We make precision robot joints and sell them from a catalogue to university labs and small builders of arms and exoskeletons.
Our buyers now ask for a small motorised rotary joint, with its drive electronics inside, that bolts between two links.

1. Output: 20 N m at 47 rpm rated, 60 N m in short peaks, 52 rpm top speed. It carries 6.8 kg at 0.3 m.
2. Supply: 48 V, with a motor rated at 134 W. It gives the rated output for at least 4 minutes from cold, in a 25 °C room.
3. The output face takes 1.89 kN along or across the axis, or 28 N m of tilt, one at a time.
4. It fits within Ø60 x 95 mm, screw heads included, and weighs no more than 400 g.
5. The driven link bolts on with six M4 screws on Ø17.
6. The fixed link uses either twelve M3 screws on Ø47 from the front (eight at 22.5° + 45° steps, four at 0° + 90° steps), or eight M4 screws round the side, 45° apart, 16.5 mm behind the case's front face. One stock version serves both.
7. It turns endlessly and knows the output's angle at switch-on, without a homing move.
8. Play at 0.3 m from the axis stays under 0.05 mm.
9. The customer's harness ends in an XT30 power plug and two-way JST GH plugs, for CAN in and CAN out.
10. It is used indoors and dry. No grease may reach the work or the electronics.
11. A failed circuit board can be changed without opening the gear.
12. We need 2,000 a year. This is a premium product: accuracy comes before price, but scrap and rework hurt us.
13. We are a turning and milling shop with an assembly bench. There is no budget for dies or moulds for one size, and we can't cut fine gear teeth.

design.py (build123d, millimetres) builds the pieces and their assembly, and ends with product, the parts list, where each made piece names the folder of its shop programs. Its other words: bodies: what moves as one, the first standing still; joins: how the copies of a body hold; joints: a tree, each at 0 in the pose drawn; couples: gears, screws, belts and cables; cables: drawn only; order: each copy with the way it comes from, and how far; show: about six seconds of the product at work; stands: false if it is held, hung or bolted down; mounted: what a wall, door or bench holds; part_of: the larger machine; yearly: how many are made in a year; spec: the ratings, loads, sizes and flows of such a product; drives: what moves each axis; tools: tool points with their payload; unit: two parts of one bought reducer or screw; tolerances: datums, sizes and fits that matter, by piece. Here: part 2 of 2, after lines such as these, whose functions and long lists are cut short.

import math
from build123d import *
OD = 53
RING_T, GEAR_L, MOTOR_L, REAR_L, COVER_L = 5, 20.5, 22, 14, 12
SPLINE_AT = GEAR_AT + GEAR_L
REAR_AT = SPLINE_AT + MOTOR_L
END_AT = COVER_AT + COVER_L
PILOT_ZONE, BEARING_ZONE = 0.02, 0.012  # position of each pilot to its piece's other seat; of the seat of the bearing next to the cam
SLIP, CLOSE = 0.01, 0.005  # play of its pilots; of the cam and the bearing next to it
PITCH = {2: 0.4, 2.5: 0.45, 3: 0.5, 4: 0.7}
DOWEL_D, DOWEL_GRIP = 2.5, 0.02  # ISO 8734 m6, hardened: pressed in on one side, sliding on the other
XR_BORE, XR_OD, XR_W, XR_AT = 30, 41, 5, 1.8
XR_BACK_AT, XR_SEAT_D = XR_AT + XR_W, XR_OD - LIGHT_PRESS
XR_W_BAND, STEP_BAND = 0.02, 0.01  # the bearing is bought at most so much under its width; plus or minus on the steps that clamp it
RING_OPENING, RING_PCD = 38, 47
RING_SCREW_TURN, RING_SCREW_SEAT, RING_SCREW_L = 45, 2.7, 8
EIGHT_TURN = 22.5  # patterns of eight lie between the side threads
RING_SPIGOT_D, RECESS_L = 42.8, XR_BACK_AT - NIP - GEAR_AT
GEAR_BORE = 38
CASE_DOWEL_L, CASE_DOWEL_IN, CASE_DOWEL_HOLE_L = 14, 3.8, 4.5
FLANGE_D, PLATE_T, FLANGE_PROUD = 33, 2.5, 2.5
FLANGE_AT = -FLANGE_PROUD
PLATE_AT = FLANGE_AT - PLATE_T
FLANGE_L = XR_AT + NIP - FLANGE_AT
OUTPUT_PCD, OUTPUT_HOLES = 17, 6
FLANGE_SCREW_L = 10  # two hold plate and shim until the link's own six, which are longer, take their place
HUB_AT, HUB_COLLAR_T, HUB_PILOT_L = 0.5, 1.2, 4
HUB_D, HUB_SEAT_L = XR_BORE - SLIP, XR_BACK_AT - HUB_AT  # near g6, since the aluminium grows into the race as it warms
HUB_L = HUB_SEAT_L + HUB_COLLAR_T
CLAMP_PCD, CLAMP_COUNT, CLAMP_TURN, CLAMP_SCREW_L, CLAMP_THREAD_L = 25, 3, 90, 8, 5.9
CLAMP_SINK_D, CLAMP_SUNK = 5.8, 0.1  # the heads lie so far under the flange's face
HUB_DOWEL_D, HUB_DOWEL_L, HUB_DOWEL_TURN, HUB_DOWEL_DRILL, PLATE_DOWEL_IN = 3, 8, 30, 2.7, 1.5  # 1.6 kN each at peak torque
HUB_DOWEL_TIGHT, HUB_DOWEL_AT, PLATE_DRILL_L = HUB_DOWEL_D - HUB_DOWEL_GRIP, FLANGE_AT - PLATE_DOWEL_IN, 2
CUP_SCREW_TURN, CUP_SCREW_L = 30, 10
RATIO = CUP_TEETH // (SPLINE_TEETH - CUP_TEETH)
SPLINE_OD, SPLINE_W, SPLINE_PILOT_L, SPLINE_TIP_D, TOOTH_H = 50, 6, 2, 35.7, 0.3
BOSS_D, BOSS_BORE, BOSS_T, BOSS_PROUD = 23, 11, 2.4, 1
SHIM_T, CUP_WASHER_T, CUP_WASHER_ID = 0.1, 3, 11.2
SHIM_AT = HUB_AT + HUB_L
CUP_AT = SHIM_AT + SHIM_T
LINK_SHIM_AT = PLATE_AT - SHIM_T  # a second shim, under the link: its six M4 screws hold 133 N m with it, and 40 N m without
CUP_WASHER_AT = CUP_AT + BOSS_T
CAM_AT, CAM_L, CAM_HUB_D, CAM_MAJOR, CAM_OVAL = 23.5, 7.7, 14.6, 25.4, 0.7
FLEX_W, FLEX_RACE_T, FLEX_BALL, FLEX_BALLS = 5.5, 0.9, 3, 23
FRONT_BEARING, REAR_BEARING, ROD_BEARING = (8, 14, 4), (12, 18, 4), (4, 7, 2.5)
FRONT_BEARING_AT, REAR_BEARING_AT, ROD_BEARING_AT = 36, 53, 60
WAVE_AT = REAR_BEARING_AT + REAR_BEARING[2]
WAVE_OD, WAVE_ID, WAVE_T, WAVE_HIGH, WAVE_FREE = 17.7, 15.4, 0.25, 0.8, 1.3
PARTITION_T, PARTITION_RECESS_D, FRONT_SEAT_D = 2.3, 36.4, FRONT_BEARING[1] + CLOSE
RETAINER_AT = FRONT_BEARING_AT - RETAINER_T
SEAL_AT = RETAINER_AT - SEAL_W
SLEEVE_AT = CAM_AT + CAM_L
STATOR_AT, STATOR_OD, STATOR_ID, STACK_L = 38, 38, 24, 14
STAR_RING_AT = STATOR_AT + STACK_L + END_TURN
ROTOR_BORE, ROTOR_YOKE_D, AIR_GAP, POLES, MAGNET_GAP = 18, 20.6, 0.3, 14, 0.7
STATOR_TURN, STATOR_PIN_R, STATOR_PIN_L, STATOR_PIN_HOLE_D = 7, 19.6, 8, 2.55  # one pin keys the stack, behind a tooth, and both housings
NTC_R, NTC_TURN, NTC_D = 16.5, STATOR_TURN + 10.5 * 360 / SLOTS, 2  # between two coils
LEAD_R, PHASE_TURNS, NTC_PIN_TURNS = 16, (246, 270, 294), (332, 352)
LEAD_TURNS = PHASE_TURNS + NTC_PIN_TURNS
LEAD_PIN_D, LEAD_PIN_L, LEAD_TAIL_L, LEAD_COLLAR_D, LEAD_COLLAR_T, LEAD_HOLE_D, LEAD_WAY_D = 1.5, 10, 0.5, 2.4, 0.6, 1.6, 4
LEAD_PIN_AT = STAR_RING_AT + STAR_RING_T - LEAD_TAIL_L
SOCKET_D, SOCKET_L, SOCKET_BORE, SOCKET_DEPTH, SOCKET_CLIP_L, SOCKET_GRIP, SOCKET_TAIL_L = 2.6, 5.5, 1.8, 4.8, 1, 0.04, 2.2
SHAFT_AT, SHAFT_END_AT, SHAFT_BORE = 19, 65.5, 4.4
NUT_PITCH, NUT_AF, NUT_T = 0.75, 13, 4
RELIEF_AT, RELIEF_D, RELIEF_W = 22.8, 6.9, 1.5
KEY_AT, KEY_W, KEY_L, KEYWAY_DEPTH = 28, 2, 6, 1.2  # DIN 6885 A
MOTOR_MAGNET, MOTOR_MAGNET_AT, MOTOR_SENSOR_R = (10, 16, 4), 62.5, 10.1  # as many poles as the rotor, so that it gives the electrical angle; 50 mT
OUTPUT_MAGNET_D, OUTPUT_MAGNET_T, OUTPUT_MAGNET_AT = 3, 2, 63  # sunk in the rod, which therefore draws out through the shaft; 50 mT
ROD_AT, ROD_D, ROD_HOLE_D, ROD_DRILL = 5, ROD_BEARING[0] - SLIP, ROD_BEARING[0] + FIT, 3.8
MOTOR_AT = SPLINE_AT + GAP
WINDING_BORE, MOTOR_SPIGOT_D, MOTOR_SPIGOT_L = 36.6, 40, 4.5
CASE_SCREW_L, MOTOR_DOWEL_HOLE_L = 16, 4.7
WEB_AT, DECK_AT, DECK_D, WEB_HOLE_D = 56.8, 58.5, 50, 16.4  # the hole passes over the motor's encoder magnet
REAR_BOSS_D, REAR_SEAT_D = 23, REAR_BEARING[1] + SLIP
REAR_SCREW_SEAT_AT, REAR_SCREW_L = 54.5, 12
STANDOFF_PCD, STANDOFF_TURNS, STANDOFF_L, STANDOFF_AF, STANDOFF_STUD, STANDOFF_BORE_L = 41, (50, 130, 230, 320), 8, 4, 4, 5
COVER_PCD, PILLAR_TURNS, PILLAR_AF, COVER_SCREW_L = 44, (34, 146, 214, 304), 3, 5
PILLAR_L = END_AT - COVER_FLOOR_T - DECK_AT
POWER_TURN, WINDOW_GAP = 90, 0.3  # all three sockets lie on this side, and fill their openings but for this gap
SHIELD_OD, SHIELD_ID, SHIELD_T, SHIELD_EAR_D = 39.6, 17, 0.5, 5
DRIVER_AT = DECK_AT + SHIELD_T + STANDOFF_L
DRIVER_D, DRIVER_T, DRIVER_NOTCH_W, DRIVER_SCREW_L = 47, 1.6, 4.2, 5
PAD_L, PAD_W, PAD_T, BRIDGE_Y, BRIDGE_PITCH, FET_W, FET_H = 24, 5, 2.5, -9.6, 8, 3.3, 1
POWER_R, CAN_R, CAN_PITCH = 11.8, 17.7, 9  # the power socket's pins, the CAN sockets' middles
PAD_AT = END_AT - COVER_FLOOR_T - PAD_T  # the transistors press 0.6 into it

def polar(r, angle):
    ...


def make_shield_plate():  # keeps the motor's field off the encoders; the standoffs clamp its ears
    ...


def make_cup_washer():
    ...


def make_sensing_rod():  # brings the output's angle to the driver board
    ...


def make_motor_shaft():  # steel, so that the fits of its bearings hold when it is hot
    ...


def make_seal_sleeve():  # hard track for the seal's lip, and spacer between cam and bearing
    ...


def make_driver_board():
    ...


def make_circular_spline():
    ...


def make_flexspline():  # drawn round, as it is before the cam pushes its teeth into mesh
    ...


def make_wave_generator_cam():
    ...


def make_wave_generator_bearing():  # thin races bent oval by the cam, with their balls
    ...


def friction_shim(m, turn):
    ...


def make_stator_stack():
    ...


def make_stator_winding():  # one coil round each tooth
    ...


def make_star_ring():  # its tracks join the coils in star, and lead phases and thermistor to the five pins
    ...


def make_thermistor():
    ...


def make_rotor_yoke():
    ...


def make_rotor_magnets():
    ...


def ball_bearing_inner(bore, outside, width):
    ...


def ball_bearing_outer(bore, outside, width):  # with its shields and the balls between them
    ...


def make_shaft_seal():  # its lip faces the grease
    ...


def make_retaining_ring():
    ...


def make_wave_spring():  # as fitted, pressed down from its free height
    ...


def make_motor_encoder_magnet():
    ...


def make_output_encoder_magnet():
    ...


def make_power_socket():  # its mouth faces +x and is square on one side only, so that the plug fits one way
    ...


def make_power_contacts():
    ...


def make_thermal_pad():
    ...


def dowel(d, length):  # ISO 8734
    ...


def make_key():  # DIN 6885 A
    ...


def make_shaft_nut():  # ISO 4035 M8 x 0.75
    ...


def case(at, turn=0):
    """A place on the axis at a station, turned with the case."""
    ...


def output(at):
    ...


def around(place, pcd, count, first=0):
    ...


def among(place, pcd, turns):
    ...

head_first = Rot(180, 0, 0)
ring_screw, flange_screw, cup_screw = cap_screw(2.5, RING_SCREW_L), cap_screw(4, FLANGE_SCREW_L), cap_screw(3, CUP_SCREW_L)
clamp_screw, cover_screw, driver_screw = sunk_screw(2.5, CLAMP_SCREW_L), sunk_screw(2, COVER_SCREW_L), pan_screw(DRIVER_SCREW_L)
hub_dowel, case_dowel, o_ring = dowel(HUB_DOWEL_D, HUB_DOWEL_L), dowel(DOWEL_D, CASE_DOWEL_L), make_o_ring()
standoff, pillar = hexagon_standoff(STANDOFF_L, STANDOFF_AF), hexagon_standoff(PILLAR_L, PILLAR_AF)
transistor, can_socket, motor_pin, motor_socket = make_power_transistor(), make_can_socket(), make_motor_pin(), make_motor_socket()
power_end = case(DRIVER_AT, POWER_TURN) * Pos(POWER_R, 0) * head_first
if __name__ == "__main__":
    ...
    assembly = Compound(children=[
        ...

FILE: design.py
        *[p * head_first * flange_screw for p in around(output(LINK_SHIM_AT), OUTPUT_PCD, 2)],  # Flange screw
        *[p * head_first * clamp_screw for p in around(output(FLANGE_AT + CLAMP_SUNK), CLAMP_PCD, CLAMP_COUNT, CLAMP_TURN)],  # Clamp screw
        *[p * hub_dowel for p in around(output(HUB_DOWEL_AT), CLAMP_PCD, CLAMP_COUNT, HUB_DOWEL_TURN)],  # Hub dowel
        output(SHIM_AT) * friction_shim(3, CUP_SCREW_TURN),  # Friction shim-1
        output(CUP_AT) * make_flexspline(),  # Flexspline-1
        output(CUP_WASHER_AT) * make_cup_washer(),  # Cup washer-1
        *[p * cup_screw for p in around(output(CUP_WASHER_AT + CUP_WASHER_T), OUTPUT_PCD, OUTPUT_HOLES, CUP_SCREW_TURN)],  # Cup screw
        output(ROD_AT) * make_sensing_rod(),  # Sensing rod-1
        output(OUTPUT_MAGNET_AT) * make_output_encoder_magnet(),  # Output encoder magnet-1
        case(SPLINE_AT) * make_circular_spline(),  # Circular spline-1
        case(CAM_AT) * make_wave_generator_cam(),  # Wave generator cam-1
        case(SLEEVE_AT - FLEX_W) * make_wave_generator_bearing(),  # Wave generator bearing-1
        case(SHAFT_AT) * make_motor_shaft(),  # Motor shaft-1
        case(KEY_AT) * Pos(FRONT_BEARING[0] / 2 - KEYWAY_DEPTH, 0) * make_key(),  # Key-1
        case(CAM_AT - NUT_T) * make_shaft_nut(),  # Shaft nut-1
        case(SLEEVE_AT) * make_seal_sleeve(),  # Seal sleeve-1
        case(SEAL_AT) * make_shaft_seal(),  # Shaft seal-1
        case(RETAINER_AT) * make_retaining_ring(),  # Retaining ring-1
        case(FRONT_BEARING_AT) * ball_bearing_outer(*FRONT_BEARING),  # Front bearing outer ring-1
        case(FRONT_BEARING_AT) * ball_bearing_inner(*FRONT_BEARING),  # Front bearing inner ring-1
        case(REAR_BEARING_AT) * ball_bearing_outer(*REAR_BEARING),  # Rear bearing outer ring-1
        case(REAR_BEARING_AT) * ball_bearing_inner(*REAR_BEARING),  # Rear bearing inner ring-1
        case(WAVE_AT) * make_wave_spring(),  # Wave spring-1
        case(ROD_BEARING_AT) * ball_bearing_outer(*ROD_BEARING),  # Rod bearing outer ring-1
        case(ROD_BEARING_AT) * ball_bearing_inner(*ROD_BEARING),  # Rod bearing inner ring-1
        case(STATOR_AT, STATOR_TURN) * make_stator_stack(),  # Stator stack-1
        case(STATOR_AT, STATOR_TURN) * make_stator_winding(),  # Stator winding-1
        case(STAR_RING_AT) * make_star_ring(),  # Stator star ring-1
        case(STATOR_AT + STACK_L, NTC_TURN) * Pos(NTC_R, 0) * make_thermistor(),  # Winding thermistor-1
        case(REAR_AT + MOTOR_SPIGOT_L - STATOR_PIN_L, STATOR_TURN) * Pos(STATOR_PIN_R, 0) * dowel(DOWEL_D, STATOR_PIN_L),  # Stator key pin-1
        *[p * motor_pin for p in among(case(LEAD_PIN_AT), 2 * LEAD_R, LEAD_TURNS)],  # Motor pin
        case(STATOR_AT) * make_rotor_yoke(),  # Rotor yoke-1
        case(STATOR_AT) * make_rotor_magnets(),  # Rotor magnets-1
        case(MOTOR_MAGNET_AT) * make_motor_encoder_magnet(),  # Motor encoder magnet-1
        case(DECK_AT) * make_shield_plate(),  # Shield plate-1
        *[p * standoff for p in among(case(DECK_AT + SHIELD_T), STANDOFF_PCD, STANDOFF_TURNS)],  # Standoff
        case(DRIVER_AT) * make_driver_board(),  # Driver board-1
        *[p * driver_screw for p in among(case(DRIVER_AT + DRIVER_T), STANDOFF_PCD, STANDOFF_TURNS)],  # Driver board screw
        *[case(DRIVER_AT + DRIVER_T) * Pos((k - 2.5) * BRIDGE_PITCH / 2, BRIDGE_Y) * transistor for k in range(6)],  # Power transistor
        power_end * make_power_socket(),  # Power socket-1
        power_end * make_power_contacts(),  # Power contacts-1
        *[case(DRIVER_AT + DRIVER_T, POWER_TURN) * Pos(CAN_R, side * CAN_PITCH / 2) * can_socket for side in (-1, 1)],  # CAN socket
        *[p * motor_socket for p in among(case(DRIVER_AT - SOCKET_L), 2 * LEAD_R, LEAD_TURNS)],  # Motor socket
        case(PAD_AT) * Pos(0, BRIDGE_Y) * make_thermal_pad(),  # Thermal pad-1
    ])


def copies(name, count):
    return [f"{name}-{k + 1}" for k in range(count)]


def made(folder, material, finish):
    return {"folder": folder, "material": material, "finish": finish}


def bought(name, material, finish, grams, **more):
    return {"bought": name, "material": material, "finish": finish, "grams": grams, **more}


def bought_standoff(length, across_flats, grams):
    threads = [{"male": True, "d": 2, "pitch": PITCH[2], "from": [0, 0, 0], "to": [0, 0, -STANDOFF_STUD]},
               {"male": False, "d": 2, "pitch": PITCH[2], "from": [0, 0, length], "to": [0, 0, length - STANDOFF_BORE_L]}]
    return bought(f"male-female hexagon standoff M2 x {length:g} + {STANDOFF_STUD}, {across_flats} across flats, brass", "brass", "brass", grams, threads=threads)


def bought_dowel(d, length, grams):
    return bought(f"hardened dowel pin {d} m6 x {length}, steel, ISO 8734", "hardened steel", "ground steel", grams)


def point(d, z):
    return [*polar(d / 2, EIGHT_TURN / 2), z]  # between the holes of every pattern


def seat(d, z, size, position=None):
    return {"at": point(d, z), "size": size, **({"position": position} if position else {})}


def clamp_step(*faces):
    return [{"at": point(d, z), "place": STEP_BAND} for d, z in faces]


def outward(turn):
    return list(case(0, turn).x_axis.direction)


def put(what, way, travel):
    return {"put": what if isinstance(what, list) else [what], "from": way, "travel": travel}


RATED_NM, PEAK_NM, BEARING_N, TILT_NM, TILT_ARM = 20, 60, 1890, 28, 100
FRONT, BACK = [0, -1, 0], [0, 1, 0]
SHELL_ALLOY, STRONG_ALLOY = "aluminium 6061-T6", "aluminium 7075-T6"
GEAR_SET = "strain wave reducer, cup component set 14, 107 to 1, 20 N m, 60 N m peak"
MOTOR = "frameless torque motor 38 x 14, bore 18, 48 V, 4 A, 0.26 N m, 0.78 N m peak at 12 A, with thermistor"
POWER_SOCKET = "power socket XT30PW-M, 2 ways, 15 A"
CROSSED_ROLLERS = f"crossed roller bearing 3005, 30 x 41 x 5, sealed, 1.89 kN, width held to 0/-{XR_W_BAND}"
FRONT_BALLS, REAR_BALLS, ROD_BALLS = "ball bearing MR148-ZZ, 8 x 14 x 4", "ball bearing 6701-ZZ, 12 x 18 x 4", "ball bearing MR74-2RS, 4 x 7 x 2.5"
STATOR = ["Stator stack-1", "Stator winding-1", "Stator star ring-1", "Winding thermistor-1"]
ROTOR = ["Rotor yoke-1", "Rotor magnets-1"]
OUTPUT_BEARING = ["Output bearing outer ring-1", "Output bearing rollers-1", "Output bearing seal-1", "Output bearing inner ring-1"]
TRANSISTORS, CAN_SOCKETS = copies("Power transistor", 6), copies("CAN socket", 2)
MOTOR_PINS, MOTOR_SOCKETS, HUB_DOWELS = copies("Motor pin", len(LEAD_TURNS)), copies("Motor socket", len(LEAD_TURNS)), copies("Hub dowel", CLAMP_COUNT)

product = {
    "name": "Strain wave joint actuator",
    "yearly": 2000,
    "pieces": {
        "Front ring": made("front_ring", SHELL_ALLOY, "aluminium"),
        "Gear housing": made("gear_housing", SHELL_ALLOY, "aluminium"),
        "Motor housing": made("motor_housing", SHELL_ALLOY, "aluminium"),
        "Rear housing": made("rear_housing", SHELL_ALLOY, "aluminium"),
        "Rear cover": made("rear_cover", SHELL_ALLOY, "aluminium"),
        "Flange plate": made("flange_plate", STRONG_ALLOY, "matt aluminium"),
        "Output flange": made("output_flange", STRONG_ALLOY, "matt aluminium"),
        "Output hub": made("output_hub", STRONG_ALLOY, "aluminium"),
        "Cup washer": made("cup_washer", "alloy steel 42CrMo4", "blackened steel"),
        "Sensing rod": made("sensing_rod", "stainless steel 303", "stainless steel"),
        "Motor shaft": {**made("motor_shaft", "alloy steel 42CrMo4", "blackened steel"),
                        "threads": [{"male": True, "d": FRONT_BEARING[0], "pitch": NUT_PITCH, "from": [0, 0, 0], "to": [0, 0, RELIEF_AT - SHAFT_AT]}]},
        "Seal sleeve": made("seal_sleeve", "bearing steel 100Cr6", "ground steel"),
        "Shield plate": made("shield_plate", "steel DC01", "zinc steel"),
        "Driver board": made("driver_board", "FR4", "green"),
        "Circular spline": bought(GEAR_SET, "ductile iron", "blackened steel", 39),
        "Flexspline": bought(GEAR_SET, "alloy steel", "bright steel", 12),
        "Wave generator cam": bought(GEAR_SET, "alloy steel", "bright steel", 15),
        "Wave generator bearing": bought(GEAR_SET, "bearing steel", "ground steel", 9),
        "Stator stack": bought(MOTOR, "laminated silicon steel", "grey steel", 44),
        "Stator winding": bought(MOTOR, "enamelled copper wire", "copper", 21),
        "Stator star ring": bought(MOTOR, "glass-epoxy board", "green", 1),
        "Winding thermistor": bought(MOTOR, "NTC 10k in epoxy", "black plastic", 0.1),
        "Rotor yoke": bought(MOTOR, "steel", "bright steel", 8.6),
        "Rotor magnets": bought(MOTOR, "neodymium magnet", "nickel", 8.7),
        "Output bearing outer ring": bought(CROSSED_ROLLERS, "bearing steel", "ground steel", 10.5),
        "Output bearing inner ring": bought(CROSSED_ROLLERS, "bearing steel", "ground steel", 7.5),
        "Output bearing rollers": bought(CROSSED_ROLLERS, "bearing steel", "ground steel", 2.2),
        "Output bearing seal": bought(CROSSED_ROLLERS, "rubber NBR", "black rubber", 0.1),
        "Front bearing outer ring": bought(FRONT_BALLS, "bearing steel", "ground steel", 1.4),
        "Front bearing inner ring": bought(FRONT_BALLS, "bearing steel", "ground steel", 0.7),
        "Rear bearing outer ring": bought(REAR_BALLS, "bearing steel", "ground steel", 2),
        "Rear bearing inner ring": bought(REAR_BALLS, "bearing steel", "ground steel", 1.1),
        "Rod bearing outer ring": bought(ROD_BALLS, "stainless steel", "ground steel", 0.22),
        "Rod bearing inner ring": bought(ROD_BALLS, "stainless steel", "ground steel", 0.11),
        "Shaft seal": bought("rotary shaft seal G 10 x 14 x 3, NBR", "rubber NBR", "black rubber", 0.4),
        "O-ring": {"bought": "ORING 38x1", "material": "rubber NBR", "finish": "black rubber"},
        "Retaining ring": bought("internal spiral retaining ring for a 14 bore, 0.5 thick", "spring steel", "blackened steel", 0.2, flexible=True),
        "Wave spring": bought(f"wave spring washer for bearing 6701, {WAVE_OD} x {WAVE_ID} x {WAVE_T}, {WAVE_FREE} free, 15 N", "spring steel",
                              "bright steel", 0.12, flexible=True),
        "Friction shim": bought("diamond-coated friction shim 11 x 23 x 0.1", "steel", "nickel", 0.2),
        "Link shim": bought("diamond-coated friction shim 11 x 23 x 0.1, with six holes for M4", "steel", "nickel", 0.2),
        "Motor encoder magnet": bought(f"encoder ring magnet 16 x 10 x 4, {POLES} poles round its rim, sintered neodymium N38SH", "neodymium magnet", "nickel", 3.7),
        "Output encoder magnet": bought("disc magnet 3 x 2, magnetised across, sintered neodymium N38SH", "neodymium magnet", "nickel", 0.11),
        "Thermal pad": bought(f"thermal gap pad {PAD_L} x {PAD_W} x {PAD_T}, 6 W/m K, self-adhesive", "silicone", "blue rubber", 0.8),
        "Power transistor": bought("MOSFET CSD19537Q3, 100 V, 12 milliohm, SON 3.3 x 3.3", "epoxy", "black plastic", 0.03),
        "Power socket": bought(POWER_SOCKET, "nylon", "yellow plastic", 0.4),
        "Power contacts": bought(POWER_SOCKET, "brass", "brass", 0.7),
        "CAN socket": bought("socket JST BM02B-GHS-TBT, 2 ways, 1 A", "nylon", "white plastic", 0.1),
        "Motor pin": bought(f"board pin {LEAD_PIN_D} x {LEAD_PIN_L} with collar, gold-plated brass, 15 A", "brass", "brass", 0.17),
        "Motor socket": bought(f"board receptacle with solder tail for a {LEAD_PIN_D} pin, gold-plated spring fingers, 15 A", "brass", "brass", 0.17),
        "Key": bought("parallel key DIN6885 A 2 x 2 x 6, steel C45", "steel C45", "bright steel", 0.17),
        "Standoff": bought_standoff(STANDOFF_L, STANDOFF_AF, 0.9),
        "Cover pillar": bought_standoff(PILLAR_L, PILLAR_AF, 0.8),
        "Shaft nut": {"bought": "ISO4035 M8x0.75"},
        "Ring screw": {"bought": f"ISO4762 M2.5x{RING_SCREW_L}", "finish": "stainless steel"},
        "Flange screw": {"bought": f"ISO4762 M4x{FLANGE_SCREW_L}", "finish": "nickel"},
        "Clamp screw": {"bought": f"ISO10642 M2.5x{CLAMP_SCREW_L}", "finish": "blackened steel"},
        "Cup screw": {"bought": f"ISO4762 M3x{CUP_SCREW_L}", "finish": "blackened steel"},
        "Spline screw": {"bought": f"ISO4762 M2.5x{CASE_SCREW_L}", "finish": "blackened steel"},
        "Rear screw": {"bought": f"ISO4762 M2.5x{REAR_SCREW_L}", "finish": "blackened steel"},
        "Cover screw": {"bought": f"ISO10642 M2x{COVER_SCREW_L}", "finish": "stainless steel"},
        "Driver board screw": {"bought": f"ISO7045 M2x{DRIVER_SCREW_L}", "finish": "stainless steel"},
        "Hub dowel": bought_dowel(HUB_DOWEL_D, HUB_DOWEL_L, 0.44),
        "Spline dowel": bought_dowel(DOWEL_D, CASE_DOWEL_L, 0.53),
        "Stator key pin": bought_dowel(DOWEL_D, STATOR_PIN_L, 0.3),
    },
    "bodies": {
        "case": ["Gear housing-1"],
        "output": ["Output hub-1", "Output flange-1", "Flange plate-1", *copies("Flange screw", 2), *HUB_DOWELS, "Output bearing inner ring-1",
                   "Friction shim-1", "Flexspline-1", "Cup washer-1", *copies("Cup screw", OUTPUT_HOLES), "Sensing rod-1", "Rod bearing inner ring-1",
                   *copies("Clamp screw", CLAMP_COUNT), "Output encoder magnet-1", "Link shim-1"],
        "rotor": ["Motor shaft-1", *ROTOR, "Wave generator cam-1", "Wave generator bearing-1", "Key-1", "Shaft nut-1", "Seal sleeve-1",
                  "Front bearing inner ring-1", "Rear bearing inner ring-1", "Rod bearing outer ring-1", "Motor encoder magnet-1"],
    },
    "joins": [
        ["Stator stack-1", "Motor housing-1", "glue"],
        ["Stator key pin-1", "Motor housing-1", "glue"],
        ["Rotor yoke-1", "Motor shaft-1", "glue"],
        ["Motor encoder magnet-1", "Motor shaft-1", "glue"],
        ["Rod bearing outer ring-1", "Motor shaft-1", "glue"],
        ["Sensing rod-1", "Output hub-1", "glue"],
        ["Output encoder magnet-1", "Sensing rod-1", "glue"],
        ["Shaft nut-1", "Motor shaft-1", "glue"],  # threadlocker, which every screw in the joint gets too
        *[[screw, "Output hub-1", "glue"] for screw in copies("Cup screw", OUTPUT_HOLES)],  # threadlocker
        ["Thermal pad-1", "Rear cover-1", "glue"],  # by its own sticky face
        ["Output bearing outer ring-1", "Front ring-1", "press"],
        ["Front bearing inner ring-1", "Motor shaft-1", "press"],
        ["Rear bearing inner ring-1", "Motor shaft-1", "press"],
        ["Shaft seal-1", "Motor housing-1", "press"],
        ["Retaining ring-1", "Motor housing-1", "snap"],
        *[[pin, "Stator star ring-1", "solder"] for pin in MOTOR_PINS],
        *[[part, "Driver board-1", "solder"] for part in (*TRANSISTORS, *CAN_SOCKETS, *MOTOR_SOCKETS, "Power contacts-1")],
        *[[pin, part, "press"] for pin in HUB_DOWELS for part in ("Output hub-1", "Output flange-1", "Flange plate-1")],
        *[[pin, "Gear housing-1", "press"] for pin in copies("Spline dowel", 2)],
    ],
    "tolerances": {  # the seats that centre the gear, and the steps that clamp the output bearing
        "Front ring": {"features": [seat(XR_SEAT_D, XR_AT + XR_W / 2, "JS6"), seat(RING_SPIGOT_D - SLIP, RING_T + RECESS_L / 2, "js6", PILOT_ZONE),
                                    *clamp_step((RING_PCD, RING_T), ((RING_OPENING + XR_OD) / 2, XR_AT))]},
        "Gear housing": {"features": [seat(RING_SPIGOT_D, RECESS_L / 2, "H6"), seat(GEAR_BORE, GEAR_L - SPLINE_PILOT_L, "H6", PILOT_ZONE),
                                      *clamp_step((RING_PCD, 0), (XR_OD, RECESS_L))]},
        "Output hub": {"features": [seat(HUB_D, HUB_SEAT_L / 2, "h6"), seat(BOSS_BORE - SLIP, HUB_L + BOSS_T / 2, "js6", PILOT_ZONE),
                                    *clamp_step((CLAMP_PCD, 0), ((HUB_D + FLANGE_D) / 2, HUB_SEAT_L))]},
        "Output flange": {"features": clamp_step((CLAMP_PCD, HUB_AT - FLANGE_AT), ((HUB_D + FLANGE_D) / 2, FLANGE_L))},
        "Motor housing": {"features": [seat(SPLINE_OD, SPLINE_W / 2, "H6"), seat(FRONT_SEAT_D, FRONT_BEARING_AT + FRONT_BEARING[2] / 2 - MOTOR_AT, "H6", BEARING_ZONE),
                                       seat(MOTOR_SPIGOT_D - SLIP, REAR_AT + MOTOR_SPIGOT_L / 2 - MOTOR_AT, "js6", PILOT_ZONE)]},
        "Rear housing": {"features": [seat(REAR_SEAT_D, WAVE_AT - REAR_AT, "H6"), seat(MOTOR_SPIGOT_D, MOTOR_SPIGOT_L / 2, "H6", PILOT_ZONE)]},
        # The dowel holes are reamed at assembly: through the flange into the hub, then through the flange into the plate. The three stay a set, marked for their clocking
        "together": [["Output hub", "Output flange"], ["Output flange", "Flange plate"]]},
    "joints": [
        {"name": "output", "type": "hinge", "on": "case", "moves": "output", "at": [0, XR_AT + XR_W / 2, OD / 2], "axis": FRONT},
        {"name": "motor", "type": "hinge", "on": "case", "moves": "rotor", "at": [0, FRONT_BEARING_AT + FRONT_BEARING[2] / 2, OD / 2], "axis": FRONT},
    ],
    "couples": [{"follows": "motor", "drive": "output", "ratio": -RATIO, "between": ["Wave generator bearing-1", "Flexspline-1"], "unit": True}],
    # 0.065 N m/A through 107 to 1 at 73%: 20.3 N m at 4 A, and 60.9 N m at the driver's 12 A
    "drives": [{"joint": "output", "by": ["Stator stack-1", "Rotor yoke-1"], "rated": RATED_NM, "peak": PEAK_NM, "speed": 312, "brake": False}],
    "tools": [{"on": "Flange plate-1", "at": [0, PLATE_AT, OD / 2], "payload_kg": 6.8}],
    # Supply: 48 V from the robot's fused bus to the XT30 socket in the cover's notch; the robot's stop button cuts it. 20 N m at 47 rpm is 134 W
    # at the motor's shaft and draws 3.5 A; 12 A at most. Heat leaves through the link, and the controller cuts the current back at 110 C in the winding.
    # Braking feeds the bus. If that rises past 57 V, a comparator turns on the three low transistors, and the energy heats the winding instead.
    # 5 V, 0.4 A from the step-down converter and 3.3 V, 0.2 A from its regulator, both on the driver board.
    # CAN: in and out on two JST GH sockets in the cover's back; the last joint on the bus takes a 120 ohm plug.
    # Motor: 4 A rated and 12 A peak from the six-transistor bridge, by three pins of the star ring that plug into the driver board.
    # Winding thermistor: an analogue input of the controller, by the other two pins.
    # Motor and output encoders: both on the driver board, on the controller's SPI bus. The joint has no brake, no fan and no loose wire.
    "cables": [],

    # The gear gets 6 g of grease before the motor goes on, and a dab of it keeps the wave spring in its seat.
    # Before the key goes in, the cam's seat is gauged against the spline's pilot. None of these is a step here
    "order": [
        {"group": "output unit", "steps": [
            {"put": ["Front ring-1"]},
            put(OUTPUT_BEARING, BACK, 10),
            put("Output hub-1", BACK, 12),
            put(HUB_DOWELS, FRONT, 10),
            put("Output flange-1", FRONT, 10),
            put(copies("Clamp screw", CLAMP_COUNT), FRONT, 12),
            put("Flange plate-1", FRONT, 10),
            put("Link shim-1", FRONT, 10),
            put(copies("Flange screw", 2), FRONT, 15),
            put("Friction shim-1", BACK, 10),
            put("Flexspline-1", BACK, 10),
            put("Cup washer-1", BACK, 25),
            put(copies("Cup screw", OUTPUT_HOLES), BACK, 35),
            put("Sensing rod-1", BACK, 30),
            put("Output encoder magnet-1", BACK, 5)]},
        {"group": "rotor", "steps": [  # its bearings are fitted while the shaft stands on the bench
            {"put": ["Motor shaft-1"]},
            put(["Rear bearing outer ring-1", "Rear bearing inner ring-1"], BACK, 15),
            put(["Rod bearing outer ring-1", "Rod bearing inner ring-1"], BACK, 10),
            put(ROTOR, FRONT, 40)]},
        {"group": "stator", "steps": [{"put": STATOR}, put(MOTOR_PINS, BACK, 5)]},
        {"group": "seal", "steps": [{"put": ["Shaft seal-1"]}, put("Seal sleeve-1", BACK, 8)]},  # from behind, so that the lip doesn't fold
        {"group": "rear end", "steps": [{"put": ["Rear housing-1"]}, put("Wave spring-1", FRONT, 12)]},
        {"group": "motor", "steps": [
            {"put": ["Motor housing-1"]},
            put("Stator key pin-1", BACK, 10),
            put("@stator", BACK, 22),
            put(["Front bearing outer ring-1", "Front bearing inner ring-1"], FRONT, 18),
            put("Retaining ring-1", FRONT, 14),
            put("@seal", FRONT, 14),  # the sleeve backs the inner ring as the shaft is pressed in
            put("@rotor", BACK, 50),  # the shaft is in sleeve and bearing before the magnets reach the iron
            put("@rear end", BACK, 22),
            put(copies("Rear screw", 4), BACK, 22),
            put("Key-1", outward(0), 6),
            put(["Wave generator cam-1", "Wave generator bearing-1"], FRONT, 15),
            put("Shaft nut-1", FRONT, 8),
            put("O-ring-2", FRONT, 15)]},
        {"group": "driver", "steps": [
            {"put": ["Driver board-1"]},
            put(TRANSISTORS + CAN_SOCKETS, BACK, 5),
            put([*MOTOR_SOCKETS, "Power contacts-1", "Power socket-1"], FRONT, 6)]},
        {"group": "cover", "steps": [{"put": ["Rear cover-1"]}, put("Thermal pad-1", FRONT, 15)]},
        {"put": ["Gear housing-1"]},
        put(copies("Spline dowel", 2), BACK, 8),
        put("O-ring-1", BACK, 15),
        put("Circular spline-1", BACK, 18),
        put("@output unit", FRONT, 65),
        put(copies("Ring screw", 4), FRONT, 15),
        put("@motor", BACK, 50),
        put(copies("Spline screw", 8), BACK, 48),
        put("Shield plate-1", BACK, 10),
        put(copies("Standoff", 4), BACK, 12),
        put(copies("Cover pillar", 4), BACK, 15),
        put("Motor encoder magnet-1", BACK, 12),
        put("@driver", BACK, 12),
        put(copies("Driver board screw", 4), BACK, 10),
        put("@cover", BACK, 15),
        put(copies("Cover screw", 4), BACK, 10),
    ],
    "show": [{"move": {"output": 90}, "seconds": 1}, {"move": {"output": -90}, "seconds": 1.5}, {"move": {"output": 360}, "seconds": 2},
             {"move": {"output": 0}, "seconds": 1.5}],
    "stands": False,
    "mounted": ["Gear housing-1"],
    "part_of": "robot arm",
    "spec": {"size": [OD, END_AT - LINK_SHIM_AT + 4, OD], "grams": 400, "volts": 48, "watts": 134,  # the length takes in the flange screws' heads
             "mates": [["Flange plate-1", f"PCD {OUTPUT_PCD}"], ["Output hub-1", "M4"], ["Front ring-1", f"PCD {RING_PCD}"], ["Gear housing-1", "M4"]],
             "loads": [{"joint": "output", "newton_metres": PEAK_NM}, {"on": "Flange plate-1", "newtons": BEARING_N, "way": BACK},
                       {"on": "Flange plate-1", "newtons": BEARING_N, "way": [0, 0, -1], "at": [0, PLATE_AT, OD / 2]},
                       {"on": "Flange plate-1", "newtons": 1000 * TILT_NM / TILT_ARM, "way": [0, 0, -1], "at": [0, XR_AT + XR_W / 2 - TILT_ARM, OD / 2]}]},
}
